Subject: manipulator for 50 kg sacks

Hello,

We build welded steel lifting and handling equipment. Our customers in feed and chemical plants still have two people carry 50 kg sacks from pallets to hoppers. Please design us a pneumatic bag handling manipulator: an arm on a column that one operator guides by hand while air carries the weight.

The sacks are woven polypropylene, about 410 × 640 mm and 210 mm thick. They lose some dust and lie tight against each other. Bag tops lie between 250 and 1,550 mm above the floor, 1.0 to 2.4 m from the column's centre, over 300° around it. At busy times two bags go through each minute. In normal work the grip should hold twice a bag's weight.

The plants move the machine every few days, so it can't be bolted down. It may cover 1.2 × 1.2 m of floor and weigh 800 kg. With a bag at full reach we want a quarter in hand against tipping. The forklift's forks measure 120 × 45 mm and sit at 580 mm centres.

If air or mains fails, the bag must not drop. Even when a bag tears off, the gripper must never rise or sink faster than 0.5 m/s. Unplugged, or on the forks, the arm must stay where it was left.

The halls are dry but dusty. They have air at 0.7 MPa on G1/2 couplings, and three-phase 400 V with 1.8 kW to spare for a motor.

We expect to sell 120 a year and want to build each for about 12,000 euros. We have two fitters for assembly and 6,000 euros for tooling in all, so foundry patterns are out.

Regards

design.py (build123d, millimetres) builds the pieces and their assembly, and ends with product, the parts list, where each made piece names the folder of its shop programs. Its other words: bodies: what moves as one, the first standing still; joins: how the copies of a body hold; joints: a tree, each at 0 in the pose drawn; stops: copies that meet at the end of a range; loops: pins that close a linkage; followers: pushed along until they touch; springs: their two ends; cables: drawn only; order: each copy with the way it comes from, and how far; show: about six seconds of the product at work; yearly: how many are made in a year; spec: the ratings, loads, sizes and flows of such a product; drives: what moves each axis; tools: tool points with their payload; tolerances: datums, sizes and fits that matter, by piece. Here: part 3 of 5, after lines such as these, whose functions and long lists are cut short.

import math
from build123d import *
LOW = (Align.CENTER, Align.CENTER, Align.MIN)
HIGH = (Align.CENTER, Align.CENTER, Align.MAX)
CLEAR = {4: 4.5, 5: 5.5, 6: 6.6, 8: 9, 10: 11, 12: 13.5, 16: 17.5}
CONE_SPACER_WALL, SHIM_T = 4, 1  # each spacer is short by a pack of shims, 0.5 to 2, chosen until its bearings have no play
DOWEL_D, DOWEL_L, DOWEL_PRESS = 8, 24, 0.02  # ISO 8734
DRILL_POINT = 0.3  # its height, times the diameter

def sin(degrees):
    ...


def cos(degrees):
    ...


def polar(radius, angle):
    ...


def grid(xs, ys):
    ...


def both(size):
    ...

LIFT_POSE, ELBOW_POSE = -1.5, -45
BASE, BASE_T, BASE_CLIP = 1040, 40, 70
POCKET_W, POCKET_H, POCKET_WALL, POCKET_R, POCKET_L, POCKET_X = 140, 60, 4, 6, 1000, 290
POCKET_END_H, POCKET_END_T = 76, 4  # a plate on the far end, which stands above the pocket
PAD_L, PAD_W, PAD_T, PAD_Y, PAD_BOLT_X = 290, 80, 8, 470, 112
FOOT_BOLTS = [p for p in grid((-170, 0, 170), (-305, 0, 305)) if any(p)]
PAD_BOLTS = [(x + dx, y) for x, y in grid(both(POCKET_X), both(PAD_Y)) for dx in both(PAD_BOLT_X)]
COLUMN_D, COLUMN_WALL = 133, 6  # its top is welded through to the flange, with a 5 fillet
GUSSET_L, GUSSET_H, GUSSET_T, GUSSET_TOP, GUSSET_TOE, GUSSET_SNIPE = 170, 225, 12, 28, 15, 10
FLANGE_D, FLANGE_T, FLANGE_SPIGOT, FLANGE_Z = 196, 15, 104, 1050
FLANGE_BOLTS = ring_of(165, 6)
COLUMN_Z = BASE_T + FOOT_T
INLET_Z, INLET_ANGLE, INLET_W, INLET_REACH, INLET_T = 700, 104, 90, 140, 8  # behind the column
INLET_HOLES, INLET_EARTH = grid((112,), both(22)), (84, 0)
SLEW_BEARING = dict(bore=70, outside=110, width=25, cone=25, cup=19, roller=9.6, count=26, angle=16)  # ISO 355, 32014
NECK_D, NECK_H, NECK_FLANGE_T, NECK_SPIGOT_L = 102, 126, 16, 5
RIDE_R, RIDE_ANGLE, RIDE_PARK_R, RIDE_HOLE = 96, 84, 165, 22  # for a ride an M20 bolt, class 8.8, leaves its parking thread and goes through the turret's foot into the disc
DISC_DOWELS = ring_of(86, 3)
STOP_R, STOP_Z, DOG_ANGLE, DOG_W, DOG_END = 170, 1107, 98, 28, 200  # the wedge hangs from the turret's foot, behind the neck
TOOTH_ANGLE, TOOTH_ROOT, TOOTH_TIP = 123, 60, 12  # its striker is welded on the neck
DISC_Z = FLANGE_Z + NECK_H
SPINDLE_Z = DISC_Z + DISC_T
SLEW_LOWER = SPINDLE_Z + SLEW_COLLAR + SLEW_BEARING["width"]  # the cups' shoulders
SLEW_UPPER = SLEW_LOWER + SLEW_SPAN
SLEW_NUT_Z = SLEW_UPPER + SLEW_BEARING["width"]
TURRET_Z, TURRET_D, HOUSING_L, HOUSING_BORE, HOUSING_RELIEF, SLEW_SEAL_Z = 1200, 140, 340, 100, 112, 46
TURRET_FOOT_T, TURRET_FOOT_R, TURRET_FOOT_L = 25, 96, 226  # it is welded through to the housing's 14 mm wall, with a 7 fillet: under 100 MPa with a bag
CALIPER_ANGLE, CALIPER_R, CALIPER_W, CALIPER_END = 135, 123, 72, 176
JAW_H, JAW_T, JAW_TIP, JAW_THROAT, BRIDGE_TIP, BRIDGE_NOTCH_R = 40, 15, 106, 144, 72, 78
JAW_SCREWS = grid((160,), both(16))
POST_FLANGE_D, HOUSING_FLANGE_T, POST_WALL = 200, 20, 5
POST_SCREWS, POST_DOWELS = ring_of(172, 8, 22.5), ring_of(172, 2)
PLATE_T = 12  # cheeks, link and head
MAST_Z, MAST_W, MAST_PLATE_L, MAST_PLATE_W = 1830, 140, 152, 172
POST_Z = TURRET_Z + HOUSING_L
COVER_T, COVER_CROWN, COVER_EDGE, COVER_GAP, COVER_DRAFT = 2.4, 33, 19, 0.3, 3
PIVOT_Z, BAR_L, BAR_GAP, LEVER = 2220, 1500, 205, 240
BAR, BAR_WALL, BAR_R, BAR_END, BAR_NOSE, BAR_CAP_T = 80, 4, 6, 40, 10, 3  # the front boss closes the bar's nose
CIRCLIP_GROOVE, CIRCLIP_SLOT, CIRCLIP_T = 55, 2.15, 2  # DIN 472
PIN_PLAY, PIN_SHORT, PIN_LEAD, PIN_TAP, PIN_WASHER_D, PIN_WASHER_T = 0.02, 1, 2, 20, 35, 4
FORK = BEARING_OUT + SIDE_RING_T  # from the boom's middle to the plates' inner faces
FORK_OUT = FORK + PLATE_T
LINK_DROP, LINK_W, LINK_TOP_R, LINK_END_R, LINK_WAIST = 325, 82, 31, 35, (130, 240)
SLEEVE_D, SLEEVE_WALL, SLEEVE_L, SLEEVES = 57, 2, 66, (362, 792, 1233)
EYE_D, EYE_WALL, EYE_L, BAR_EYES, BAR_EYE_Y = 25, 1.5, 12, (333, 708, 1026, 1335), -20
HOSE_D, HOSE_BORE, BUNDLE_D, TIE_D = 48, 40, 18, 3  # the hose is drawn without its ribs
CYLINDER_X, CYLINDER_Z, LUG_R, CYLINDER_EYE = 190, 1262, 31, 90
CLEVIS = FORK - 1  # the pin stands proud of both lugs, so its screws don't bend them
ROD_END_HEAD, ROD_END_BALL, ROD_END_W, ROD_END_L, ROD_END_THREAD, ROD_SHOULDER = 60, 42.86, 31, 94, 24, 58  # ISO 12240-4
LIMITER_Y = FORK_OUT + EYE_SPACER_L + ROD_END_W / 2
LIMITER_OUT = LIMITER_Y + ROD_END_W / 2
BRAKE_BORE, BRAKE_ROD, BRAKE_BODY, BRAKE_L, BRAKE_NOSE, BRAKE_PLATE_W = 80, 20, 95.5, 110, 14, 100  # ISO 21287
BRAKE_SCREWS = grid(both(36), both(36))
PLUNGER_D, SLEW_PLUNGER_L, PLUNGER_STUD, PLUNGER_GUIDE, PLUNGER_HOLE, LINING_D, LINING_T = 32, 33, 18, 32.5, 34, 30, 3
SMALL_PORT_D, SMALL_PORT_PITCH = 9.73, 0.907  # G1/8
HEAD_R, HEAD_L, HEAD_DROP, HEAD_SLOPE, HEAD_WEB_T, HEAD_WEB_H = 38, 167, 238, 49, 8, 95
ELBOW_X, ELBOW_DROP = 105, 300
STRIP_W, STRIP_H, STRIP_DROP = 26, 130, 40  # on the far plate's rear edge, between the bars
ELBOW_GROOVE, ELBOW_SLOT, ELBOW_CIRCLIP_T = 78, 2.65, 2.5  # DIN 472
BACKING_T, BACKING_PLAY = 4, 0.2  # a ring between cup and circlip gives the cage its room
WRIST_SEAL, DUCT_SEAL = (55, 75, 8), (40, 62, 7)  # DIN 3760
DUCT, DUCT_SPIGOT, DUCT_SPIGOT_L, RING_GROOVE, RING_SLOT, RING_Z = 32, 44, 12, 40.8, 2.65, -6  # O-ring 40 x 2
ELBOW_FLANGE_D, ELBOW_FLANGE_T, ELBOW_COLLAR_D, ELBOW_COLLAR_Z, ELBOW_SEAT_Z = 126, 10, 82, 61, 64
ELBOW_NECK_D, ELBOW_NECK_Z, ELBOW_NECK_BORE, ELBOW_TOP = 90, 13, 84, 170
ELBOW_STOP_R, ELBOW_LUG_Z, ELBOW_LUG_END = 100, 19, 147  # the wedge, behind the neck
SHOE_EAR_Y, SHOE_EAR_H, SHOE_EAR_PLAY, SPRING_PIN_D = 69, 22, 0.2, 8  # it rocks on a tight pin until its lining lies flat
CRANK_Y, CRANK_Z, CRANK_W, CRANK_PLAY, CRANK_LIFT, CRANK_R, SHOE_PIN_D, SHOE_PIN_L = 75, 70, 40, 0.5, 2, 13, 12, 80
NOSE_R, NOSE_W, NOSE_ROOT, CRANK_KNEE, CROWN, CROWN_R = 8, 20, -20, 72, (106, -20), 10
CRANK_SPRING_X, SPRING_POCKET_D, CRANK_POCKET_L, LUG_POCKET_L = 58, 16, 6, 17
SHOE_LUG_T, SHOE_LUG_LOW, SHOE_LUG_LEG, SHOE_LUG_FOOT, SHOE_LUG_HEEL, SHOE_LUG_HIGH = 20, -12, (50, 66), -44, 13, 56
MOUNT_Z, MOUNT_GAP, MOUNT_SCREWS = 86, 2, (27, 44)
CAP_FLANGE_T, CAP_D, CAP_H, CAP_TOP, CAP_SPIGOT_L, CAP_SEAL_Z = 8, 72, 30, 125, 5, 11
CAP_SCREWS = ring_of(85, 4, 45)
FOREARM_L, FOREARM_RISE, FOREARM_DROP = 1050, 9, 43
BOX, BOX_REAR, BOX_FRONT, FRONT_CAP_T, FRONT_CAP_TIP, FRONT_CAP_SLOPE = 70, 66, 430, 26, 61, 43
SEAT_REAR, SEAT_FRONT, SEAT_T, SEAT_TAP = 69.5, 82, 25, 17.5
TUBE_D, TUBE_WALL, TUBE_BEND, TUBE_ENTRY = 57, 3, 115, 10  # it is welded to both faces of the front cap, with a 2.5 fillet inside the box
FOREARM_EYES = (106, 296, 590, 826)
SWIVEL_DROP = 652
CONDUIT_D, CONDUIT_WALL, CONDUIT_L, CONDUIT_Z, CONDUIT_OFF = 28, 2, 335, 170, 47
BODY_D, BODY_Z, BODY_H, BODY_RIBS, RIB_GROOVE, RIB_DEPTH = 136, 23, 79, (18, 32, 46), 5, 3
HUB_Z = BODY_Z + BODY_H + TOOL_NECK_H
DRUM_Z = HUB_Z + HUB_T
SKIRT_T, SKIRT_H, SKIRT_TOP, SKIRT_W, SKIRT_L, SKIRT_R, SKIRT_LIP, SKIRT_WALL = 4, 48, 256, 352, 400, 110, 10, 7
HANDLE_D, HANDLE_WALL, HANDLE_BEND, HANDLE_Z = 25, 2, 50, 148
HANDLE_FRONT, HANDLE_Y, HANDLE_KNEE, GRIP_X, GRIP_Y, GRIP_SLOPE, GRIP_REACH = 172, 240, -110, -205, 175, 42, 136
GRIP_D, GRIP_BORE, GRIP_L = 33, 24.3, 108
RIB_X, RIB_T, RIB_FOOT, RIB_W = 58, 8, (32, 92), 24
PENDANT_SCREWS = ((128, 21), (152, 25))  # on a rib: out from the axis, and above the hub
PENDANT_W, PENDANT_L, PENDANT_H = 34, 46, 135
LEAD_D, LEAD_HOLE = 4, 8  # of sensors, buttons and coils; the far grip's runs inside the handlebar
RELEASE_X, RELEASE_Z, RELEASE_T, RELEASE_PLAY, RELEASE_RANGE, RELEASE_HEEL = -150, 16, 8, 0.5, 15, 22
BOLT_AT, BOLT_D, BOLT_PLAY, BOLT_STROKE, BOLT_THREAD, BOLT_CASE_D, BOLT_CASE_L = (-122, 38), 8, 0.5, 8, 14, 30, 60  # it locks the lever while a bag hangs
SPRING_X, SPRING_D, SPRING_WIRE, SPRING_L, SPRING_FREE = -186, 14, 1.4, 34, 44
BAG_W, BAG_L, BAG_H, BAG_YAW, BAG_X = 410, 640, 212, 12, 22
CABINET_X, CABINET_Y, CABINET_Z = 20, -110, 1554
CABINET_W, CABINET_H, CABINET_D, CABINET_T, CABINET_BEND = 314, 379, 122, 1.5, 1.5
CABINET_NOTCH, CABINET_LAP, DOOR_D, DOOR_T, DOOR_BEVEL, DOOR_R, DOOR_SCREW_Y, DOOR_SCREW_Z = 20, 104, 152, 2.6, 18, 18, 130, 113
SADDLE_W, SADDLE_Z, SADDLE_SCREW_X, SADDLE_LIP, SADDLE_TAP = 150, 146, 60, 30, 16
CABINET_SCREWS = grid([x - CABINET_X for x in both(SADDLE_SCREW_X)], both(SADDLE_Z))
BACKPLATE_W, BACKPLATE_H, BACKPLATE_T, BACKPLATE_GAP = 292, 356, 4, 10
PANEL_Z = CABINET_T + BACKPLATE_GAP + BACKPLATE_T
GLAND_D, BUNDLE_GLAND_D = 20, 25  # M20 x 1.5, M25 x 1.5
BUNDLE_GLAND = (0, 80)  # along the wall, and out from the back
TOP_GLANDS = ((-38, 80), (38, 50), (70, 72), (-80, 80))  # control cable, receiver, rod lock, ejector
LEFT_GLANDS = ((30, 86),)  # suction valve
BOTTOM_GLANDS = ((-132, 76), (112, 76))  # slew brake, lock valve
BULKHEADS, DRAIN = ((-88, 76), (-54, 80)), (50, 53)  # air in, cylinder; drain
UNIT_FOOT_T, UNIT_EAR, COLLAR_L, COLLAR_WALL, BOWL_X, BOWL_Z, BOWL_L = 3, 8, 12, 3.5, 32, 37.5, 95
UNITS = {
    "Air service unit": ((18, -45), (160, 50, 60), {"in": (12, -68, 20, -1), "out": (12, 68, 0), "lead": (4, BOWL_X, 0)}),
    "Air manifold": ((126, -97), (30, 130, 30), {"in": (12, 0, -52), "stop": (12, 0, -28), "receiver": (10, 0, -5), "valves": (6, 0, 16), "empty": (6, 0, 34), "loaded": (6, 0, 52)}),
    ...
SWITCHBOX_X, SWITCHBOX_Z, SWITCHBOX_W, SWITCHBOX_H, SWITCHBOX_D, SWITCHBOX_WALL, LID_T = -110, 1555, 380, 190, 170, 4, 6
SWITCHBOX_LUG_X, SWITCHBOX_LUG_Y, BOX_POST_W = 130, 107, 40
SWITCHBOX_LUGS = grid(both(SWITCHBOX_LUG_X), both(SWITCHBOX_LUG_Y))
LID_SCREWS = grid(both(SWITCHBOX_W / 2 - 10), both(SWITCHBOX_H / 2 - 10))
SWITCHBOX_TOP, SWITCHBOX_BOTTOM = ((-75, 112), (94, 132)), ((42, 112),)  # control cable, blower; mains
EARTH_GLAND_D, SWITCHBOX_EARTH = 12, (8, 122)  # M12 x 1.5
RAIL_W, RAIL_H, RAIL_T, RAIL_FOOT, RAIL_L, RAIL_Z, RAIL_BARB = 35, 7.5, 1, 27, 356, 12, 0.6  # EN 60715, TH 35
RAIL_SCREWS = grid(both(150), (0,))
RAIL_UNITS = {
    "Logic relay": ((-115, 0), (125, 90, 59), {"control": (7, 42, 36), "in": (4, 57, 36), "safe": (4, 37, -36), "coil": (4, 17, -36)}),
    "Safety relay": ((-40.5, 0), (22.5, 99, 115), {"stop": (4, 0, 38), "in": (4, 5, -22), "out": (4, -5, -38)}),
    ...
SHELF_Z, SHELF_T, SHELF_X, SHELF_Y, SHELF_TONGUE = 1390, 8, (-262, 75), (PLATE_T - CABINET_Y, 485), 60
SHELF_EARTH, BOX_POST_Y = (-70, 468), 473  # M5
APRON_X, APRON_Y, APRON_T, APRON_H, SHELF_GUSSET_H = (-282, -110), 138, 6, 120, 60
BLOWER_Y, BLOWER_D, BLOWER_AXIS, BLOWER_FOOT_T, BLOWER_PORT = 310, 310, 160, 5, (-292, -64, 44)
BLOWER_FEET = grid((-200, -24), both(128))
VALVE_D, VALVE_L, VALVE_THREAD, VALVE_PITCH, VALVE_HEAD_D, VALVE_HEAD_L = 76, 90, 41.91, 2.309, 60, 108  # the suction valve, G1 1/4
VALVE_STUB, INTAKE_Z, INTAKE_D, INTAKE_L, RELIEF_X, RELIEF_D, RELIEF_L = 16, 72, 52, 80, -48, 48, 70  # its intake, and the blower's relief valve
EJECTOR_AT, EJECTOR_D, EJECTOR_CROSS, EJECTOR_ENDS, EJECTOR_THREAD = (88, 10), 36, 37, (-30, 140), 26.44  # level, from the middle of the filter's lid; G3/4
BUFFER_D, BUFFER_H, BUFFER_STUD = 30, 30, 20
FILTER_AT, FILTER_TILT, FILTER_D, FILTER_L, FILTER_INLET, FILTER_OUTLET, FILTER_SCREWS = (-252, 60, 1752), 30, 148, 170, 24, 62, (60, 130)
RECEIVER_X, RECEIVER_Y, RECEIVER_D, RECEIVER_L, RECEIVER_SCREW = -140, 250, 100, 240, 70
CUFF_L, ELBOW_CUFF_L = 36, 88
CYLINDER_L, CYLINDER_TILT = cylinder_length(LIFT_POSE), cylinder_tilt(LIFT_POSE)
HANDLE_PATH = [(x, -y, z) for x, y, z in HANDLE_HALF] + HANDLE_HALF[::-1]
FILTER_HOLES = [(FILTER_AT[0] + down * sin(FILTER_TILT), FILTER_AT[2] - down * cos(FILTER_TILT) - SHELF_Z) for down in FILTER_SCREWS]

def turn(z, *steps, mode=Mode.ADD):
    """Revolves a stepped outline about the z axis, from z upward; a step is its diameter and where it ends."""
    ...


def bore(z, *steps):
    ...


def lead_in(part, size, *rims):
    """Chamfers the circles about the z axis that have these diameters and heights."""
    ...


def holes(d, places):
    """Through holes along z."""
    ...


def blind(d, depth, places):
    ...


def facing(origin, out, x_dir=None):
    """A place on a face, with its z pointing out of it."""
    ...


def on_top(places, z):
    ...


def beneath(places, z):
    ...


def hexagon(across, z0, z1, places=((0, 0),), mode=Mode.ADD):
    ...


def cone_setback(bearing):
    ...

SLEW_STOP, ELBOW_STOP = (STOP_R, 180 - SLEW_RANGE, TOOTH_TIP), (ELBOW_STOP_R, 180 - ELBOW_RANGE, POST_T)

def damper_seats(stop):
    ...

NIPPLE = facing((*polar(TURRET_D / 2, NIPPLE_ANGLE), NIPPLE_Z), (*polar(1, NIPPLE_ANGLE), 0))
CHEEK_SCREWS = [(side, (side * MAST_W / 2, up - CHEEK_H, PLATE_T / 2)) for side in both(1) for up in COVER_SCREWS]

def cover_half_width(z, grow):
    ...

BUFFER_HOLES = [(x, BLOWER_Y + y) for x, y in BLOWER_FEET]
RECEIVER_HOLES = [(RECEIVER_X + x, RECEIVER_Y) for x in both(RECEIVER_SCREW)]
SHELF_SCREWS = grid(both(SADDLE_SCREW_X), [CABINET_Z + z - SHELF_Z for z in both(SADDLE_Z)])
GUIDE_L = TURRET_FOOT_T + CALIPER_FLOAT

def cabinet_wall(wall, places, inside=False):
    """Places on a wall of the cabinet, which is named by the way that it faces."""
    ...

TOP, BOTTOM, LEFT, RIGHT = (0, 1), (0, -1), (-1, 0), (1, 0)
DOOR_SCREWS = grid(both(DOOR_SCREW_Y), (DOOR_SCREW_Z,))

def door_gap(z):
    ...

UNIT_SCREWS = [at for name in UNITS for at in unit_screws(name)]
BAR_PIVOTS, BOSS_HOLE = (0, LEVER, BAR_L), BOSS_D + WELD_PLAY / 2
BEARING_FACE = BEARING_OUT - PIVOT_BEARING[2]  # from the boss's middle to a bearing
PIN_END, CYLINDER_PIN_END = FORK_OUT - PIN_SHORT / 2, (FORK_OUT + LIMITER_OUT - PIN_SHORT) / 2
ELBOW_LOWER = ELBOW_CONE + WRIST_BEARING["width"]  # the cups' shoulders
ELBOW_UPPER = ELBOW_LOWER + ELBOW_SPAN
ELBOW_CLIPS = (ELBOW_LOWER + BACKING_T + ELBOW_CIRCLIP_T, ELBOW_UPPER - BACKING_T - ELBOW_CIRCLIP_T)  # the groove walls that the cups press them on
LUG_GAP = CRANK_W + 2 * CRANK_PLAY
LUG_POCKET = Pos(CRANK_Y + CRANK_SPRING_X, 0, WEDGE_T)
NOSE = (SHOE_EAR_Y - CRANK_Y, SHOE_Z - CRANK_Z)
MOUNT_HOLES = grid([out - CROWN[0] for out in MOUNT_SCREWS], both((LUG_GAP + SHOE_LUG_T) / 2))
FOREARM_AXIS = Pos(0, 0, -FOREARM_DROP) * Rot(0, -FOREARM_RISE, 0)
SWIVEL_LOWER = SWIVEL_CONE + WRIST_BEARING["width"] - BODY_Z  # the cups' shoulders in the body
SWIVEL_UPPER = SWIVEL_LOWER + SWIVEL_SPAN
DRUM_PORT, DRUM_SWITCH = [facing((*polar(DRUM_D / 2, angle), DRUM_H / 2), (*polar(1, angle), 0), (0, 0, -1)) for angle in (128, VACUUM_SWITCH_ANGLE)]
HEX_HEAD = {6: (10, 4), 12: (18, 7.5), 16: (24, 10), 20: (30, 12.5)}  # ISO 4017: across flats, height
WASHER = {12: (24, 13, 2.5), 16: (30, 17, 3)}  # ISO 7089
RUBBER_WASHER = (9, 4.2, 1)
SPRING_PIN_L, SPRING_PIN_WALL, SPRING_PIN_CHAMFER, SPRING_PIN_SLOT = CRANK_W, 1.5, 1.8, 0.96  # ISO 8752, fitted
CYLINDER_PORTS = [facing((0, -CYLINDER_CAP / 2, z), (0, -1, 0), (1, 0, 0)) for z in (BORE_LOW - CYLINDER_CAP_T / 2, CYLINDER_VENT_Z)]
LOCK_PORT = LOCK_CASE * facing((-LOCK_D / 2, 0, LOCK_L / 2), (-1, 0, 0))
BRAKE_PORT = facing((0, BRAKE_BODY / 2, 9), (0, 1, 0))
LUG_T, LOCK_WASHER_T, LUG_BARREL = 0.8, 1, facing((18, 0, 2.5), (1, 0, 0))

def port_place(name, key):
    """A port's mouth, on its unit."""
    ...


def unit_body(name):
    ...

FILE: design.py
def make_air_service_unit():
    with BuildPart() as unit:
        wide, high, deep = unit_body("Air service unit")
        with Locations(*[facing((x, -high / 2, BOWL_Z), (0, -1, 0)) for x in both(BOWL_X)]):  # bowls
            Cylinder(22, BOWL_L, align=LOW)
            Cylinder(5, BOWL_L + 6, align=LOW)
        with Locations(facing((-BOWL_X, high / 2, BOWL_Z), (0, 1, 0))):  # setting knob
            Cylinder(19, 45, align=LOW)
        with Locations((-BOWL_X, 0, deep)):  # pressure switch with display
            Box(30, 30, 12, align=LOW)
    return unit.part


# The switch box and what is clipped on its rail
def switchbox_wall(side, places, inside=False):
    """Places on its top (1) or bottom (-1)."""
    half = SWITCHBOX_H / 2 - SWITCHBOX_WALL * inside
    return [facing((x, side * half, z), (0, -side if inside else side, 0), (0, 0, 1)) for x, z in places]


SWITCHBOX_WALLS = ((1, SWITCHBOX_TOP), (-1, SWITCHBOX_BOTTOM))
ISOLATOR_AT = RAIL_UNITS["Motor switch"][0]
RAIL_UNIT_Z = RAIL_Z + RAIL_T


def make_switch_box():
    with BuildPart() as box:
        with BuildSketch():
            RectangleRounded(SWITCHBOX_W, SWITCHBOX_H, 10)
        extrude(amount=SWITCHBOX_D)
        with BuildSketch(Plane.XY.offset(SWITCHBOX_WALL)):
            RectangleRounded(SWITCHBOX_W - 2 * SWITCHBOX_WALL, SWITCHBOX_H - 2 * SWITCHBOX_WALL, 6)
            with Locations(*LID_SCREWS):
                Rectangle(16, 16, mode=Mode.SUBTRACT)
        extrude(amount=SWITCHBOX_D, mode=Mode.SUBTRACT)
        with Locations(*RAIL_SCREWS):
            Cylinder(7, RAIL_Z, align=LOW)
        with Locations(*SWITCHBOX_LUGS):
            Box(30, 26, SWITCHBOX_WALL, align=LOW)
        holes(CLEAR[6], SWITCHBOX_LUGS)
        blind(5, 14, on_top(LID_SCREWS, SWITCHBOX_D))
        blind(4, 9, on_top(RAIL_SCREWS, RAIL_Z))
        blind(GLAND_D + 0.4, SWITCHBOX_WALL, [at for wall in SWITCHBOX_WALLS for at in switchbox_wall(*wall)])
        blind(EARTH_GLAND_D + 0.4, SWITCHBOX_WALL, switchbox_wall(-1, [SWITCHBOX_EARTH]))
    return box.part


def make_switch_box_lid():
    with BuildPart() as lid:
        with BuildSketch():
            RectangleRounded(SWITCHBOX_W, SWITCHBOX_H, 10)
        extrude(amount=LID_T)
        holes(CLEAR[5], LID_SCREWS)
        with Locations(ISOLATOR_AT):  # the isolator's handle takes the motor switch's shaft
            Box(64, 64, LID_T + 12, align=LOW)
            Box(14, 56, LID_T + 34, align=LOW)
            Box(6.4, 6.4, LID_T + 10, align=LOW, mode=Mode.SUBTRACT)
    return lid.part


def make_mounting_rail():
    web, flange = RAIL_FOOT / 2 - RAIL_T, RAIL_H - RAIL_T
    half = [(RAIL_FOOT / 2, 0), (RAIL_FOOT / 2, flange), (RAIL_W / 2, flange), (RAIL_W / 2, RAIL_H), (web, RAIL_H), (web, RAIL_T)]
    with BuildPart() as rail:
        with BuildSketch(Plane.YZ):
            Polygon(*half, *[(-y, z) for y, z in half[::-1]], align=None)
        extrude(amount=RAIL_L / 2, both=True)
        holes(CLEAR[4], RAIL_SCREWS)
    return rail.part


def rail_unit(name):
    _, (wide, high, deep), ports = RAIL_UNITS[name]
    seat = RAIL_H - RAIL_T
    with BuildPart() as unit:
        Box(wide, high, deep, align=LOW)
        Box(wide, RAIL_W - 2 * RAIL_BARB, seat, align=LOW, mode=Mode.SUBTRACT)
        with Locations((0, 0, seat)):  # its clip hooks behind the rail's flanges
            Box(wide, RAIL_W + 0.1, RAIL_T + 0.1, align=HIGH, mode=Mode.SUBTRACT)
        for key, (d, *_) in ports.items():
            blind(d + 0.2, 10, [port_place(name, key)])
        if name == "Motor switch":
            turn(deep, (30, deep + 8))
            with Locations((0, 0, deep)):
                Box(6, 6, SWITCHBOX_D + LID_T + 8 - RAIL_UNIT_Z - deep, align=LOW)
    return unit.part


# Vacuum and air supply
BLOWER_TERMINAL = facing((-110, 45, BLOWER_AXIS + 116), (0, 1, 0))
BLOWER_INLET = facing((BLOWER_PORT[0] + CUFF_L + VALVE_L, *BLOWER_PORT[1:]), (-1, 0, 0), (0, -1, 1))
VALVE_HEAD = facing((0, 0, VALVE_L / 2), (1, 0, 0), (0, 0, 1))
VALVE_PILOT = VALVE_HEAD * facing((VALVE_HEAD_D / 2 + 8, 0, VALVE_HEAD_L - 14), (1, 0, 0))
VALVE_INTAKE = VALVE_HEAD * facing((-VALVE_HEAD_D / 2 - 10, 0, INTAKE_Z), (-1, 0, 0))
BLOWER_RELIEF = facing((RELIEF_X, *BLOWER_PORT[1:]), (0, -1, 1), (1, 0, 0)) * Pos(0, 0, 46)


def make_blower():
    """On its feet at z = 0, its shaft along x."""
    port_x, port_y, port_z = BLOWER_PORT
    with BuildPart() as blower:
        with BuildSketch(Plane.XY.offset(BLOWER_AXIS)) as half:  # fan cowl, motor, and the side channel's casing
            Polygon((-262, 0), (95, 0), (95, 80), (80, 100), (92, 125), (76, BLOWER_D / 2 - 6), (44, BLOWER_D / 2), (12, BLOWER_D / 2 - 6), (-4, 125), (-12, 72),
                    (-195, 72), (-195, 84), (-245, 84), (-262, 66), align=None)
        revolve(axis=Axis((0, 0, BLOWER_AXIS), (1, 0, 0)))
        with Locations(*[Pos(-105, 0, BLOWER_AXIS) * Rot(angle, 0, 0) for angle in range(10, 180, 20)]):  # cooling fins
            Box(170, 166, 3)
        with Locations(*[Pos(88, 0, BLOWER_AXIS) * Rot(angle, 0, 0) for angle in range(0, 180, 30)]):
            Box(24, 230, 4)
        with Locations((-110, 0, BLOWER_AXIS + 60)):  # terminal box
            Box(90, 90, 70, align=LOW)
        with Locations(*[facing((20, y, port_z), (-1, 0, 0)) for y in both(port_y)]):  # silencers
            Cylinder(40, 20 - port_x - CUFF_L - VALVE_L, align=LOW)
        with Locations((-112, 0, 0)):
            Box(210, 290, BLOWER_FOOT_T, align=LOW)
            Box(100, 60, BLOWER_AXIS - 60, align=LOW)
        holes(CLEAR[8], BLOWER_FEET)
        blind(11, 12, [BLOWER_TERMINAL])
        with Locations(BLOWER_RELIEF):  # a branch on the inlet's silencer
            Cylinder(26, 30, align=HIGH)
        blind(VALVE_THREAD, 20, [BLOWER_INLET, BLOWER_RELIEF])
        blind(DUCT, 46, [BLOWER_RELIEF])
        with Locations(*[facing((20, y, port_z), (-1, 0, 0)) for y in both(port_y)]):
            Cylinder(17, 20 - port_x, align=LOW, mode=Mode.SUBTRACT)
        with Locations((20, 0, port_z)):
            Cylinder(17, -2 * port_y + 30, rotation=(90, 0, 0), mode=Mode.SUBTRACT)
    return blower.part


def make_suction_valve():
    """From the blower's inlet, which it joins to the hose or to the intake on its head; its poppet and flap aren't drawn"""
    with BuildPart() as valve:
        turn(-VALVE_STUB, (VALVE_THREAD, 0), (VALVE_D - 16, 10), (VALVE_D, VALVE_L), (HOSE_BORE, VALVE_L + CUFF_L))
        with Locations(VALVE_HEAD):
            Cylinder(VALVE_HEAD_D / 2, VALVE_HEAD_L, align=LOW)
        with Locations(VALVE_PILOT):
            Cylinder(6.5, COLLAR_L, align=HIGH)
        with Locations(VALVE_INTAKE):
            Cylinder(INTAKE_D / 2, VALVE_HEAD_D / 2, align=HIGH)
        blind(6.2, 10, [VALVE_PILOT])
        blind(VALVE_THREAD, 20, [VALVE_INTAKE])
        blind(DUCT - 1, VALVE_HEAD_D / 2 + 10, [VALVE_INTAKE])
        blind(DUCT + 2, INTAKE_Z + DUCT / 2, [VALVE_HEAD * Pos(0, 0, INTAKE_Z + DUCT / 2)])
        bore(-VALVE_STUB, (DUCT, VALVE_L + CUFF_L))
    return valve.part


def breather(d, length, rows):
    """A screwed-in can that takes air through rings of holes; what lies in it isn't drawn"""
    with BuildPart() as can:
        turn(-VALVE_STUB, (VALVE_THREAD, 0), (d, length))
        lead_in(can, 3, (d, length))
        hexagon(d + 2, 0, 10)
        bore(-VALVE_STUB, (DUCT, length - 6))
        blind(12, d / 2 - 10, [Rot(0, 0, angle) * facing((d / 2, 0, z), (1, 0, 0)) for angle, z in grid(range(0, 360, 60), rows)])
    return can.part


def make_intake_silencer():
    return breather(INTAKE_D, INTAKE_L, (24, 42, 60))


def make_relief_valve():
    return breather(RELIEF_D, RELIEF_L, (36, 52))


EJECTOR_AIR = facing((EJECTOR_ENDS[0] - COLLAR_L, 0, EJECTOR_CROSS), (-1, 0, 0))


def make_vacuum_ejector():
    """From its union; the air goes through along x."""
    (near, far), exhaust = EJECTOR_ENDS, facing((EJECTOR_ENDS[1], 0, EJECTOR_CROSS), (1, 0, 0))
    with BuildPart() as ejector:
        turn(-12, (EJECTOR_THREAD, 0), (EJECTOR_D - 4, EJECTOR_CROSS))
        hexagon(EJECTOR_D, 0, 14)
        with Locations(exhaust):
            Cylinder(EJECTOR_D / 2, far - near, align=HIGH)
        with Locations(EJECTOR_AIR):
            Cylinder(6.5, COLLAR_L, align=HIGH)
        blind(6.2, 10, [EJECTOR_AIR])
        blind(3, 30, [EJECTOR_AIR])
        blind(20, far + 15, [exhaust])
        bore(-12, (18, EJECTOR_CROSS))
    return ejector.part


def make_rubber_buffer():
    with BuildPart() as buffer:
        turn(-BUFFER_STUD, (8, 0), (BUFFER_D, BUFFER_H), (8, BUFFER_H + BUFFER_STUD))
    return buffer.part


FILTER_PAD = APRON_Y - FILTER_AT[1]
FILTER_OUT = facing((-FILTER_D / 2 - 6, 0, -FILTER_OUTLET), (-1, 0, 0))
FILTER_IN = Pos(FILTER_INLET, 0, 0)
FILTER_BRANCH = Rot(0, FILTER_TILT, 0) * facing((EJECTOR_AT[0], 0, EJECTOR_AT[1]), (1, 0, 0), (0, 1, 0))


def make_dust_filter():
    """From the middle of its lid."""
    with BuildPart() as canister:
        turn(-FILTER_L, (FILTER_D - 10, -24), (FILTER_D, 0))
        fillet(canister.edges().filter_by(GeomType.CIRCLE).group_by(Axis.Z)[0], 12)
        lead_in(canister, 5, (FILTER_D, 0))
        with PolarLocations(FILTER_D / 2 - 2, 3, 30):  # lid clips
            with Locations((0, 0, -6)):
                Box(12, 16, 50, align=HIGH)
        with Locations((0, FILTER_PAD, -sum(FILTER_SCREWS) / 2)):
            Box(34, 20, FILTER_SCREWS[1] - FILTER_SCREWS[0] + 24, align=(Align.CENTER, Align.MAX, Align.CENTER))
        with Locations(FILTER_BRANCH):
            Cylinder(EJECTOR_D / 2, 28, align=HIGH)
        with Locations(FILTER_OUT):
            Cylinder(HOSE_D / 2 + 3, 24, align=HIGH)
        with Locations(FILTER_IN, FILTER_OUT):
            Cylinder(HOSE_BORE / 2, CUFF_L, align=LOW)
        bore(20 - FILTER_L, (FILTER_D - 44, -6))
        with Locations(FILTER_IN * Pos(0, 0, CUFF_L), FILTER_OUT * Pos(0, 0, CUFF_L)):
            Cylinder(17, CUFF_L + 34, align=HIGH, mode=Mode.SUBTRACT)
        blind(EJECTOR_THREAD, 15, [FILTER_BRANCH])
        blind(18, 40, [FILTER_BRANCH])
        blind(8, 13, [facing((0, FILTER_PAD, -down), (0, 1, 0)) for down in FILTER_SCREWS])
    return canister.part


RECEIVER_PORT = facing((RECEIVER_L / 2 + 6, 0, -RECEIVER_D / 2 - 10), (1, 0, 0))

def make_air_receiver():
    """It hangs from two bosses at z = 0."""
    drop = RECEIVER_D / 2 + 10
    with BuildPart() as tank:
        with Locations((0, 0, -drop)):
            Cylinder(RECEIVER_D / 2, RECEIVER_L, rotation=(0, 90, 0))
        fillet(tank.edges().filter_by(GeomType.CIRCLE), 25)
        with Locations(*grid(both(RECEIVER_SCREW), (0,))):
            Cylinder(10, 14, align=HIGH)
        with Locations((0, 0, -drop - RECEIVER_D / 2 + 2)):  # drain
            Cylinder(7, 10, align=HIGH)
        with Locations(RECEIVER_PORT):
            Cylinder(10, 10, align=HIGH)
        blind(10.2, 12, [RECEIVER_PORT])
        blind(8, 10, on_top(grid(both(RECEIVER_SCREW), (0,)), 0))
    return tank.part


# At the gripper
def make_grip(rocker=False):
    with BuildPart() as grip:
        turn(-4, (GRIP_D + 2, 8), (GRIP_D, GRIP_L - 8), (GRIP_D + 4, GRIP_L))
        lead_in(grip, 2, (GRIP_D + 2, -4), (GRIP_D + 4, GRIP_L))
        if rocker:  # under the thumb: lift, and set down
            with Locations((0, 0, GRIP_L - 20)):
                Box(GRIP_D / 2 + 5, 16, 28, align=(Align.MIN, Align.CENTER, Align.CENTER))
        bore(0, (GRIP_BORE, GRIP_L))
    return grip.part


PENDANT_Y, PENDANT_Z = sum(y for y, _ in PENDANT_SCREWS) / 2, 12
PENDANT_TOP = Pos(-PENDANT_W / 2, -PENDANT_Y, PENDANT_Z + PENDANT_H)
PENDANT_GRIP, PENDANT_BOLT, PENDANT_SWITCH = [facing((-PENDANT_W / 2, side * PENDANT_L / 2 - PENDANT_Y, z), (0, side, 0)) for side, z in ((-1, HUB_Z - HANDLE_Z), (1, 62), (1, 50))]


def make_pendant():
    """Its back lies on x = 0, and its buttons face the grips; y and z as on the hub."""
    with BuildPart() as pendant:
        with Locations((-PENDANT_W / 2, -PENDANT_Y, PENDANT_Z)):
            Box(PENDANT_W, PENDANT_L, PENDANT_H, align=LOW)
        fillet(pendant.edges().filter_by(Axis.Z), 4)
        with Locations(facing((-PENDANT_W, -PENDANT_Y, PENDANT_Z + 112), (-1, 0, 0))):  # stop
            Cylinder(8, 10, align=LOW)
            with Locations((0, 0, 10)):
                Cylinder(15, 8, align=LOW)
        with Locations(*[facing((-PENDANT_W, -PENDANT_Y, PENDANT_Z + up), (-1, 0, 0)) for up in (50, 78)]):  # start, brakes
            Cylinder(10, 5, align=LOW)
        blind(8.2, 10, [PENDANT_TOP])
        blind(LEAD_D + 0.2, 8, [PENDANT_GRIP, PENDANT_BOLT, PENDANT_SWITCH])
        blind(5, 10, [facing((0, -y, z), (1, 0, 0)) for y, z in PENDANT_SCREWS])
    return pendant.part


SWITCH_LEAD = facing((15, 0, 16), (1, 0, 0))


def make_vacuum_switch():
    with BuildPart() as switch:
        turn(-8, (SMALL_PORT_D, 0))
        hexagon(14, 0, 6)
        with Locations((0, 0, 6)):
            Box(30, 30, 34, align=LOW)
        bore(-8, (4, 4))
        blind(LEAD_D + 0.2, 8, [SWITCH_LEAD])
    return switch.part


BOLT_OUT = RELEASE_T + BOLT_STROKE  # from the case's shoulder to the tip


def make_lock_solenoid():
    with BuildPart() as case:
        turn(-RELEASE_T, (BOLT_THREAD, 0), (BOLT_CASE_D, BOLT_CASE_L))
        lead_in(case, 1, (BOLT_THREAD, -RELEASE_T), (BOLT_CASE_D, BOLT_CASE_L))
        bore(-RELEASE_T, (BOLT_D + 0.1, 8), (14.1, 36 + BOLT_STROKE))
        blind(LEAD_D + 0.2, 8, [Pos(0, 0, BOLT_CASE_L)])
    return case.part


def make_lock_bolt():
    with BuildPart() as bolt:
        turn(-BOLT_OUT, (BOLT_D, 8), (14, 36))
        lead_in(bolt, 1, (BOLT_D, -BOLT_OUT))
    return bolt.part


def make_bag():
    rows = ((0, SKIRT_W - 4, SKIRT_L - 4, 105, 0), (0.2, BAG_W - 30, BAG_L - 130, 80, 0.5), (0.5, BAG_W + 10, BAG_L, 45, 1), (0.85, BAG_W, BAG_L, 35, 1), (1, BAG_W - 40, BAG_L - 50, 40, 1))
    with BuildPart() as bag:
        for down, wide, long, corner, swing in rows:
            with BuildSketch(Plane.XY.offset(-down * BAG_H)):
                with Locations((BAG_X * swing, 0)):
                    RectangleRounded(wide, long, corner, rotation=BAG_YAW * swing)
        loft()
    return bag.part


UPRIGHT = Rot(90, 0, 0)  # stands an outline up in the boom's plane, its z toward -y
FLIP = Rot(180, 0, 0)
ALONG = Rot(0, 90, 0)  # lays a tube along x
MAST = Pos(0, 0, PIVOT_Z)
BARS = [MAST * Pos(0, 0, -down) * Rot(0, -LIFT_POSE, 0) for down in (0, BAR_GAP)]
LINK, HEAD = [Pos((BARS[0] * Pos(along, 0, 0)).position) for along in (LEVER, BAR_L)]
CYLINDER_FOOT = Pos(CYLINDER_X, 0, CYLINDER_Z)
CYLINDER = CYLINDER_FOOT * Rot(0, CYLINDER_TILT, 0)
ROD = CYLINDER * Pos(0, 0, CYLINDER_L)
LIMITER, LIMITER_HEAD = [frame * Pos(0, LIMITER_Y, 0) for frame in (CYLINDER, ROD)]
ELBOW = HEAD * Pos(ELBOW_X, 0, -ELBOW_DROP)
FOREARM = ELBOW * Rot(0, 0, ELBOW_POSE)
TOOL = Pos((FOREARM * Pos(FOREARM_L, 0, -SWIVEL_DROP)).position)
CONDUIT = TOOL * Pos(CONDUIT_OFF, 0, CONDUIT_Z)
SWIVEL = TOOL * FLIP
HUB = TOOL * Pos(0, 0, -HUB_Z)
HANDLE = TOOL * Pos(0, 0, -HANDLE_Z)
RELEASE = HUB * Pos(RELEASE_X, 0, RELEASE_Z)
TURRET = Pos(0, 0, TURRET_Z)
CALIPER = Rot(0, 0, CALIPER_ANGLE)
BRIDGE_Z = TURRET_Z + TURRET_FOOT_T
JAW_Z = BRIDGE_Z - GUIDE_L - JAW_H
SLEW_BRAKE = CALIPER * Pos(CALIPER_R, 0, BRIDGE_Z + PLATE_T)
DOG = Rot(0, 0, DOG_ANGLE) * Pos(0, 0, STOP_Z)
TOOTH = Rot(0, 0, TOOTH_ANGLE) * Pos(0, 0, STOP_Z)
ELBOW_LUG = ELBOW * Rot(0, 0, 90) * Pos(0, 0, ELBOW_LUG_Z)
STRIKER = FOREARM * Rot(0, 0, -90) * Pos(0, 0, -SEAT_T)
ELBOW_BRAKE = ELBOW * Pos(0, CRANK_Y + CROWN[0], MOUNT_Z + PLATE_T) * Rot(0, 0, 90)
CRANK_PIVOT = ELBOW * Pos(0, CRANK_Y, CRANK_Z)
CRANK = CRANK_PIVOT * Rot(CRANK_LIFT, 0, 0)  # lifted off the collar
SHOE_PIVOT = CRANK * Pos(0, *NOSE)
SHOE = SHOE_PIVOT * Pos(0, -SHOE_EAR_Y, 0)
SHOE_SPRING = ELBOW_LUG * LUG_POCKET * Pos(0, 0, -LUG_POCKET_L - DRILL_POINT * (SPRING_POCKET_D - SPRING_D))  # it sits in the drill's point
ELBOW_BRAKE_TRAVEL = CROWN[0] * sin(CRANK_LIFT) + CROWN[1] * (cos(CRANK_LIFT) - 1)
TAPPET_Z = CRANK_Z + CROWN[1] + CROWN_R + ELBOW_BRAKE_TRAVEL + HEX_HEAD[12][1]  # a bolt in the rod, set as the lining wears
INLET = Rot(0, 0, INLET_ANGLE) * Pos(0, 0, INLET_Z)
CABINET = Pos(CABINET_X, CABINET_Y, CABINET_Z) * UPRIGHT
SWITCHBOX = facing((SWITCHBOX_X, BOX_POST_Y + SHELF_T, SWITCHBOX_Z), (0, 1, 0), (-1, 0, 0))
TURRET_EARTH = Pos(*SHELF_EARTH, SHELF_Z) * Rot(0, 0, 90)
COLUMN_EARTH = INLET * Pos(*INLET_EARTH) * FLIP * Rot(0, 0, -90)
BLOWER = Pos(0, BLOWER_Y, SHELF_Z + BUFFER_H)
FILTER = Pos(*FILTER_AT) * Rot(0, -FILTER_TILT, 0)
RECEIVER = Pos(RECEIVER_X, RECEIVER_Y, SHELF_Z - SHELF_T)
SUCTION_VALVE = BLOWER * BLOWER_INLET
EJECTOR = FILTER * FILTER_BRANCH
HOSE_ENDS = [FILTER * FILTER_IN, FILTER * FILTER_OUT, BLOWER * facing((BLOWER_PORT[0] + CUFF_L, *BLOWER_PORT[1:]), (-1, 0, 0))]
ELBOW_HOSE_END = ELBOW * Pos(0, 0, ELBOW_TOP + CAP_TOP - ELBOW_CUFF_L)
PENDANT = HUB * Pos(RIB_X - RIB_T / 2, 0, 0)
BOLT = HUB * facing((BOLT_AT[0], 1.5 * RELEASE_T + RELEASE_PLAY, BOLT_AT[1]), (0, 1, 0))
VACUUM_SWITCH = SWIVEL * Pos(0, 0, DRUM_Z) * DRUM_SWITCH
NEAR_GRIP, FAR_GRIP = [HANDLE * facing(end, Vector(bend) - Vector(end), (-sin(GRIP_SLOPE), 0, cos(GRIP_SLOPE))) for end, bend in (HANDLE_PATH[:2], HANDLE_PATH[:-3:-1])]
CLAMP_BACK = 12  # from a cuff's mouth


def within(frame, places):
    return [frame * at for at in places]


def fork(frame, out=FORK):
    """Both sides of the boom, each facing out; the near one first."""
    return [frame * Rot(0, 0, angle) * Pos(0, -out, 0) * UPRIGHT for angle in (0, 180)]


def pinned(pins, cylinder=None):
    """Pins with their washers and screws: those that carry a bar's bearings, and the cylinder's, which runs on through the limiter's eye."""
    washers, long_pin = [side for at in pins for side in fork(at, FORK_OUT)], {}
    if cylinder:
        near, short = (CLEVIS + PLATE_T, 0) if cylinder is CYLINDER_FOOT else (FORK_OUT, PIN_SHORT / 2)
        washers += [fork(cylinder, near)[0], fork(cylinder, LIMITER_OUT)[1]]
        long_pin = {"Cylinder pin": [cylinder * Pos(0, CYLINDER_PIN_END + short - near, 0) * UPRIGHT],
                    "Eye spacer": fork(cylinder, FORK_OUT)[1:] + ([] if cylinder is CYLINDER_FOOT else fork(cylinder, ROD_END_W / 2)),
                    "Limiter ball": [cylinder * Pos(0, LIMITER_Y, 0)]}
    return {"Pivot pin": [at * UPRIGHT for at in pins],
            **long_pin,
            "Pin washer": washers,
            "Screw M10x20": [at * Pos(0, 0, PIN_WASHER_T) for at in washers],
            "Side ring": [side * FLIP for at in pins for side in fork(at)],
            "Bearing spacer": [fork(at, -BEARING_FACE)[0] for at in pins],
            "Pivot bearing inner": [side for at in pins for side in fork(at, BEARING_FACE)]}


def bar_with_bosses(frame):
    pivots = [frame * Pos(along, 0, 0) for along in BAR_PIVOTS]
    return {"Parallel bar": [frame * UPRIGHT],
            "Bar cap": [frame * facing((-BAR_END, 0, 0), (-1, 0, 0), (0, 1, 0))],
            "Pivot boss": [at * UPRIGHT for at in pivots],
            "Circlip": [side for at in pivots for side in fork(at, BEARING_FACE - CIRCLIP_T)],
            "Pivot bearing outer": [side for at in pivots for side in fork(at, BEARING_FACE)]}


def brake_body(frame):
    return {"Brake cylinder": [frame], "Brake fitting": [frame * BRAKE_PORT], "Screw M10x25": within(frame, beneath(BRAKE_SCREWS, -PLATE_T))}


def across_shoe(frame, x):
    """For an outline that is drawn outward and up, and is thick along the shoe's pin."""
    return frame * facing((x, 0, 0), (1, 0, 0), (0, 1, 0))


def earthed(lug):
    """A ring lug on bare metal, under a toothed washer and a screw."""
    return {"Earth lug": [lug], "Lock washer M5": [lug * Pos(0, 0, LUG_T)], "Screw M5x10": [lug * Pos(0, 0, LUG_T + LOCK_WASHER_T)]}


def back_to_back(frame, lower, upper):
    return [frame * Pos(0, 0, lower) * FLIP, frame * Pos(0, 0, upper)]


SLEW_BEARINGS = back_to_back(Pos(), SLEW_LOWER, SLEW_UPPER)
ELBOW_BEARINGS = back_to_back(ELBOW, ELBOW_LOWER, ELBOW_UPPER)
SWIVEL_BEARINGS = back_to_back(SWIVEL * Pos(0, 0, BODY_Z), SWIVEL_LOWER, SWIVEL_UPPER)
GLAND_WALLS = ((TOP, TOP_GLANDS), (LEFT, LEFT_GLANDS), (BOTTOM, BOTTOM_GLANDS))
GLANDS = [CABINET * at for wall, places in GLAND_WALLS for at in cabinet_wall(wall, places)]
UNIONS = within(CABINET, cabinet_wall(BOTTOM, BULKHEADS))
DRAIN_UNION = CABINET * cabinet_wall(BOTTOM, [DRAIN])[0]
SWITCHBOX_GLANDS = [SWITCHBOX * at for wall in SWITCHBOX_WALLS for at in switchbox_wall(*wall)]
EARTH_GLAND = SWITCHBOX * switchbox_wall(-1, [SWITCHBOX_EARTH])[0]
BUNDLE_OUT = CABINET * cabinet_wall(TOP, [BUNDLE_GLAND])[0]
AIR_INLET, MAINS_INLET = within(INLET, on_top(INLET_HOLES, INLET_T))
SLEEVE_PLACES = [BARS[0] * Pos(along, 0, (BAR + SLEEVE_D) / 2) * ALONG * Pos(0, 0, -SLEEVE_L / 2) for along in SLEEVES]
BAR_EYE_PLACES = [BARS[1] * Pos(along, BAR_EYE_Y, (BAR + EYE_D) / 2) * ALONG * Pos(0, 0, -EYE_L / 2) for along in BAR_EYES]
FOREARM_EYE_PLACES = [FOREARM * FOREARM_AXIS * Pos(along, 0, -((BOX if along < BOX_FRONT else TUBE_D) + EYE_D) / 2) * ALONG * Pos(0, 0, -EYE_L / 2) for along in FOREARM_EYES]
COVER_SEATS = [cheek * facing((side * cover_half_width(z, COVER_T), y, z), (side, 0, 0)) for cheek in fork(MAST) for side, (_, y, z) in CHEEK_SCREWS]
COVER_SEATS += [CABINET * at * Pos(0, 0, door_gap(DOOR_SCREW_Z) + DOOR_T) for wall in (LEFT, RIGHT) for at in cabinet_wall(wall, DOOR_SCREWS)]
UNIT_PLACES = {name: CABINET * Pos(*at, PANEL_Z) for name, (at, *_) in UNITS.items()}
UNIT_PLACES |= {name: SWITCHBOX * Pos(*at, RAIL_UNIT_Z) for name, (at, *_) in RAIL_UNITS.items()}
REGULATORS = ("Empty regulator", "Loaded regulator")


# Where each piece sits, by the body that carries it; its copies are numbered in this order
PLACES = {
    "frame": {
        "Base plate": [Pos()],
        "Pocket pad": on_top(grid(both(POCKET_X), both(PAD_Y)), BASE_T),
        "Fork pocket": [Pos(x, POCKET_L / 2, BASE_T + PAD_T + POCKET_H / 2) * UPRIGHT for x in both(POCKET_X)],
        "Pocket end": [Pos(x, POCKET_L / 2 + POCKET_END_T, BASE_T + PAD_T) * UPRIGHT for x in both(POCKET_X)],
        "Washer M12": on_top(PAD_BOLTS, BASE_T + PAD_T) + on_top(FLANGE_BOLTS, FLANGE_Z + NECK_FLANGE_T),
        "Bolt M12x30": on_top(PAD_BOLTS, BASE_T + PAD_T + WASHER[12][2]),
        "Foot plate": [Pos(0, 0, BASE_T)],
        "Washer M16": on_top(FOOT_BOLTS, COLUMN_Z),
        "Bolt M16x45": on_top(FOOT_BOLTS, COLUMN_Z + WASHER[16][2]),
        "Column": [Pos(0, 0, COLUMN_Z)],
        "Gusset": [Rot(0, 0, angle) * Pos(COLUMN_D / 2, GUSSET_T / 2, COLUMN_Z) * UPRIGHT for angle in range(45, 360, 90)],
        "Column flange": [Pos(0, 0, FLANGE_Z - FLANGE_T)],
        "Inlet plate": [INLET],
        "Air inlet": [AIR_INLET],
        "Mains inlet": [MAINS_INLET],
        "Lock nut M20": within(INLET, beneath(INLET_HOLES, 0)),
        **earthed(COLUMN_EARTH),
        "Slew neck": [Pos(0, 0, FLANGE_Z)],
        "Stop tooth": [TOOTH],
        "Bolt M12x50": beneath(FLANGE_BOLTS, FLANGE_Z - FLANGE_T),
        "Nut M12": on_top(FLANGE_BOLTS, FLANGE_Z + NECK_FLANGE_T + WASHER[12][2]),
        "Brake disc": [Pos(0, 0, DISC_Z)],
        "Dowel": on_top(DISC_DOWELS, SPINDLE_Z - DOWEL_L),
        "Slew spindle": [Pos(0, 0, SPINDLE_Z)],
        "Slew nut": [Pos(0, 0, FLANGE_Z - NECK_SPIGOT_L) * FLIP, Pos(0, 0, SLEW_NUT_Z)],
        "Slew bearing cone": SLEW_BEARINGS,
        "Slew spacer": [Pos(0, 0, SLEW_LOWER - cone_setback(SLEW_BEARING))],
        "Slew shim": [Pos(0, 0, SLEW_UPPER + cone_setback(SLEW_BEARING) - SHIM_T)],
    },
    "turret": {
        "Slew housing": [TURRET],
        "Slew bearing cup": SLEW_BEARINGS,
        "Slew seal": [TURRET * Pos(0, 0, SLEW_SEAL_Z)],
        "Grease nipple": [TURRET * NIPPLE],
        "Turret foot": [TURRET],
        "Stop hanger": [DOG * facing((DOG_END, 0, TURRET_Z - STOP_Z), (1, 0, 0), (0, 1, 0))],
        "Stop dog": [DOG],
        "Stop damper": within(DOG, damper_seats(SLEW_STOP)),
        "Bolt M20x55": on_top([polar(RIDE_PARK_R, DOG_ANGLE)], BRIDGE_Z),
        "Clevis lug": fork(CYLINDER_FOOT, CLEVIS),
        "Housing flange": [Pos(0, 0, POST_Z - HOUSING_FLANGE_T)],
        "Post flange": [Pos(0, 0, POST_Z)],
        "Dowel": on_top(POST_DOWELS, POST_Z + PLATE_T - DOWEL_L),
        "Screw M10x30": on_top(POST_SCREWS, POST_Z + PLATE_T),
        "Mast post": [Pos(0, 0, POST_Z + PLATE_T)],
        "Mast plate": [Pos(0, 0, MAST_Z - PLATE_T)],
        "Mast cheek": fork(MAST),
        "Mast cover": fork(MAST),
        "Rubber washer": COVER_SEATS,
        "Screw M4x10": [at * Pos(0, 0, RUBBER_WASHER[2]) for at in COVER_SEATS],
        **pinned([MAST, MAST * Pos(0, 0, -BAR_GAP)], CYLINDER_FOOT),
        "Cabinet saddle": [Pos(0, 0, CABINET_Z + z - PLATE_T / 2) * Rot(0, 0, angle) for z, angle in grid(both(SADDLE_Z), (0, 180))],
        "Cabinet": [CABINET],
        "Clinch nut": [CABINET * at for wall in (LEFT, RIGHT) for at in cabinet_wall(wall, DOOR_SCREWS, inside=True)],
        "Cabinet cover": [CABINET],
        "Cable gland": GLANDS + SWITCHBOX_GLANDS,
        "Bulkhead union": UNIONS,
        "Drain union": [DRAIN_UNION],
        "Lock nut M20": [CABINET * at for wall, places in (*GLAND_WALLS, (BOTTOM, [*BULKHEADS, DRAIN])) for at in cabinet_wall(wall, places, inside=True)]
        + [SWITCHBOX * at for wall in SWITCHBOX_WALLS for at in switchbox_wall(*wall, inside=True)],
        "Bundle gland": [BUNDLE_OUT],
        "Lock nut M25": within(CABINET, cabinet_wall(TOP, [BUNDLE_GLAND], inside=True)),
        "Backplate spacer": within(CABINET, on_top(CABINET_SCREWS, CABINET_T)),
        "Backplate": [CABINET * Pos(0, 0, PANEL_Z - BACKPLATE_T)],
        **earthed(TURRET_EARTH),
        "Screw M6x25": within(CABINET, on_top(CABINET_SCREWS, PANEL_Z)) + [facing((x, SHELF_Y[0], SHELF_Z + z), (0, 1, 0)) for x, z in SHELF_SCREWS],
        **{name: [at] for name, at in UNIT_PLACES.items() if name not in REGULATORS},
        "Regulator": [UNIT_PLACES[name] for name in REGULATORS],
        "Screw M4x8": within(CABINET, on_top(UNIT_SCREWS, PANEL_Z + UNIT_FOOT_T)) + within(SWITCHBOX, on_top(RAIL_SCREWS, RAIL_Z + RAIL_T)),
        "Switch box": [SWITCHBOX],
        "Mounting rail": [SWITCHBOX * Pos(0, 0, RAIL_Z)],
        "Earth gland": [EARTH_GLAND],
        "Lock nut M12": within(SWITCHBOX, switchbox_wall(-1, [SWITCHBOX_EARTH], inside=True)),
        "Switch box lid": [SWITCHBOX * Pos(0, 0, SWITCHBOX_D)],
        "Screw M5x16": within(SWITCHBOX, on_top(LID_SCREWS, SWITCHBOX_D + LID_T)),
        "Screw M6x10": within(SWITCHBOX, on_top(SWITCHBOX_LUGS, SWITCHBOX_WALL)),
        "Shelf back": [Pos(0, SHELF_Y[0], SHELF_Z) * UPRIGHT],
        "Box post": [Pos(SWITCHBOX_X + x, BOX_POST_Y + SHELF_T, SHELF_Z) * UPRIGHT for x in both(SWITCHBOX_LUG_X)],
        "Blower shelf": [Pos(0, 0, SHELF_Z - SHELF_T)],
        "Shelf gusset": [Pos(-SHELF_T / 2, SHELF_Y[0], SHELF_Z - SHELF_T) * Rot(0, 0, 90) * UPRIGHT],
        "Shelf apron": [Pos(0, APRON_Y + APRON_T, SHELF_Z - SHELF_T) * UPRIGHT],
        "Filter arm": [Pos(0, APRON_Y + APRON_T, SHELF_Z) * UPRIGHT],
        "Air receiver": [RECEIVER],
        "Dust filter": [FILTER],
        "Vacuum ejector": [EJECTOR],
        "Screw M8x16": on_top(RECEIVER_HOLES, SHELF_Z) + [facing((x, APRON_Y + APRON_T, SHELF_Z + z), (0, 1, 0)) for x, z in FILTER_HOLES],
        "Rubber buffer": on_top(BUFFER_HOLES, SHELF_Z),
        "Blower": [BLOWER],
        "Suction valve": [SUCTION_VALVE],
        "Intake silencer": [SUCTION_VALVE * VALVE_INTAKE],
        "Relief valve": [BLOWER * BLOWER_RELIEF],
        "Lock nut M8": beneath(BUFFER_HOLES, SHELF_Z - SHELF_T) + within(BLOWER, on_top(BLOWER_FEET, BLOWER_FOOT_T)),
        "Hose cuff": HOSE_ENDS,
        "Hose clamp": [at * Pos(0, 0, CUFF_L / 2) for at in HOSE_ENDS],
    },
    "caliper": {
        "Caliper bridge": [CALIPER * Pos(0, 0, BRIDGE_Z)],
        **brake_body(SLEW_BRAKE),
        "Caliper guide": within(CALIPER, on_top(JAW_SCREWS, JAW_Z + JAW_H)),
        "Caliper jaw": [CALIPER * Pos(0, 0, JAW_Z)],
        "Brake lining": [CALIPER * Pos(CALIPER_R, 0, JAW_Z + JAW_T)],
        "Screw M10x80": within(CALIPER, beneath(JAW_SCREWS, JAW_Z)),
    },
    "slew brake": {
        "Brake piston": [SLEW_BRAKE],
        "Slew plunger": [SLEW_BRAKE * Pos(0, 0, -BRAKE_NOSE)],
        "Brake lining": [SLEW_BRAKE * Pos(0, 0, -BRAKE_NOSE - SLEW_PLUNGER_L - LINING_T)],
    },
    "upper bar": {**bar_with_bosses(BARS[0]), "Hose sleeve": SLEEVE_PLACES, "Sleeve bush": [at * FLIP for at in SLEEVE_PLACES]},
    "lower bar": {**bar_with_bosses(BARS[1]), "Cable eye": BAR_EYE_PLACES, "Eye bush": [at * FLIP for at in BAR_EYE_PLACES]},
    "link": {
        "Link plate": fork(LINK),
        **pinned([LINK, LINK * Pos(0, 0, -BAR_GAP)], LINK * Pos(0, 0, -LINK_DROP)),
        "Rod end ball": [ROD],
    },
    "cylinder": {
        "Lift cylinder": [CYLINDER],
        "Lock valve": [CYLINDER * CYLINDER_PORTS[0]],
        "Lock fitting": [CYLINDER * LOCK_PORT],
        "Exhaust silencer": [CYLINDER * CYLINDER_PORTS[1]],
    },
    "rod": {
        "Piston rod": [ROD],
        "Rod end": [ROD],
        "Jam nut M24": [ROD * Pos(0, 0, -ROD_SHOULDER)],
    },
    "limiter": {"Speed limiter": [LIMITER]},
    "limiter rod": {"Limiter rod": [LIMITER_HEAD]},

    "head": {
        "Head plate": [HEAD * Pos(0, y, 0) * UPRIGHT for y in (-FORK, FORK_OUT)],
        "Head web": [HEAD * facing((HEAD_L - HEAD_WEB_T, 0, -HEAD_DROP), (1, 0, 0), (0, 1, 0))],
        "Head strip": [HEAD * Pos(-HEAD_R, FORK_OUT, -STRIP_DROP) * UPRIGHT],
        **pinned([HEAD, HEAD * Pos(0, 0, -BAR_GAP)]),
        "Elbow housing": [ELBOW],
        "Elbow lug": [ELBOW_LUG],
        "Stop damper": within(ELBOW_LUG, damper_seats(ELBOW_STOP)),
        "Shoe lug": [across_shoe(CRANK_PIVOT, x) for x in (-LUG_GAP / 2 - SHOE_LUG_T, LUG_GAP / 2)],
        "Shoe pin": [across_shoe(CRANK_PIVOT, -SHOE_PIN_L / 2)],
        "Lever spring": [SHOE_SPRING],
        "Brake mount": [ELBOW_BRAKE * Pos(0, 0, -PLATE_T)],
        "Screw M10x30": within(ELBOW_BRAKE, on_top(MOUNT_HOLES, 0)),
        **brake_body(ELBOW_BRAKE),
        "Elbow circlip": [ELBOW * Pos(0, 0, z) for z in (ELBOW_CLIPS[0] - ELBOW_CIRCLIP_T, ELBOW_CLIPS[1])],
        "Backing ring": [ELBOW * Pos(0, 0, z) for z in (ELBOW_LOWER, ELBOW_UPPER - BACKING_T)],
        "Wrist bearing cup": ELBOW_BEARINGS,
        "Wrist seal": [ELBOW * Pos(0, 0, ELBOW_SEAT_Z + 2)],
        "Hose cap": [ELBOW * Pos(0, 0, ELBOW_TOP)],
        "Duct seal": [ELBOW * Pos(0, 0, ELBOW_TOP + CAP_SEAL_Z + DUCT_SEAL[2]) * FLIP],
        "Screw M5x16": within(ELBOW, on_top(CAP_SCREWS, ELBOW_TOP + CAP_FLANGE_T)),
        "Elbow cuff": [ELBOW_HOSE_END],
        "Hose clamp": [ELBOW_HOSE_END * Pos(0, 0, ELBOW_CUFF_L - CLAMP_BACK)],
    },
    "elbow brake": {
        "Brake piston": [ELBOW_BRAKE],
        "Nut M12": [ELBOW_BRAKE * Pos(0, 0, -BRAKE_NOSE) * FLIP],
        "Bolt M12x30": [ELBOW * Pos(0, CRANK_Y + CROWN[0], TAPPET_Z) * FLIP],
    },
    "crank": {"Brake crank": [across_shoe(CRANK, -CRANK_W / 2)]},
    "shoe": {"Brake shoe": [SHOE], "Shoe lining": [SHOE], "Spring pin": [across_shoe(SHOE_PIVOT, SPRING_PIN_L / 2) * Rot(0, 0, 90)]},  # its slot lies in the line of the load
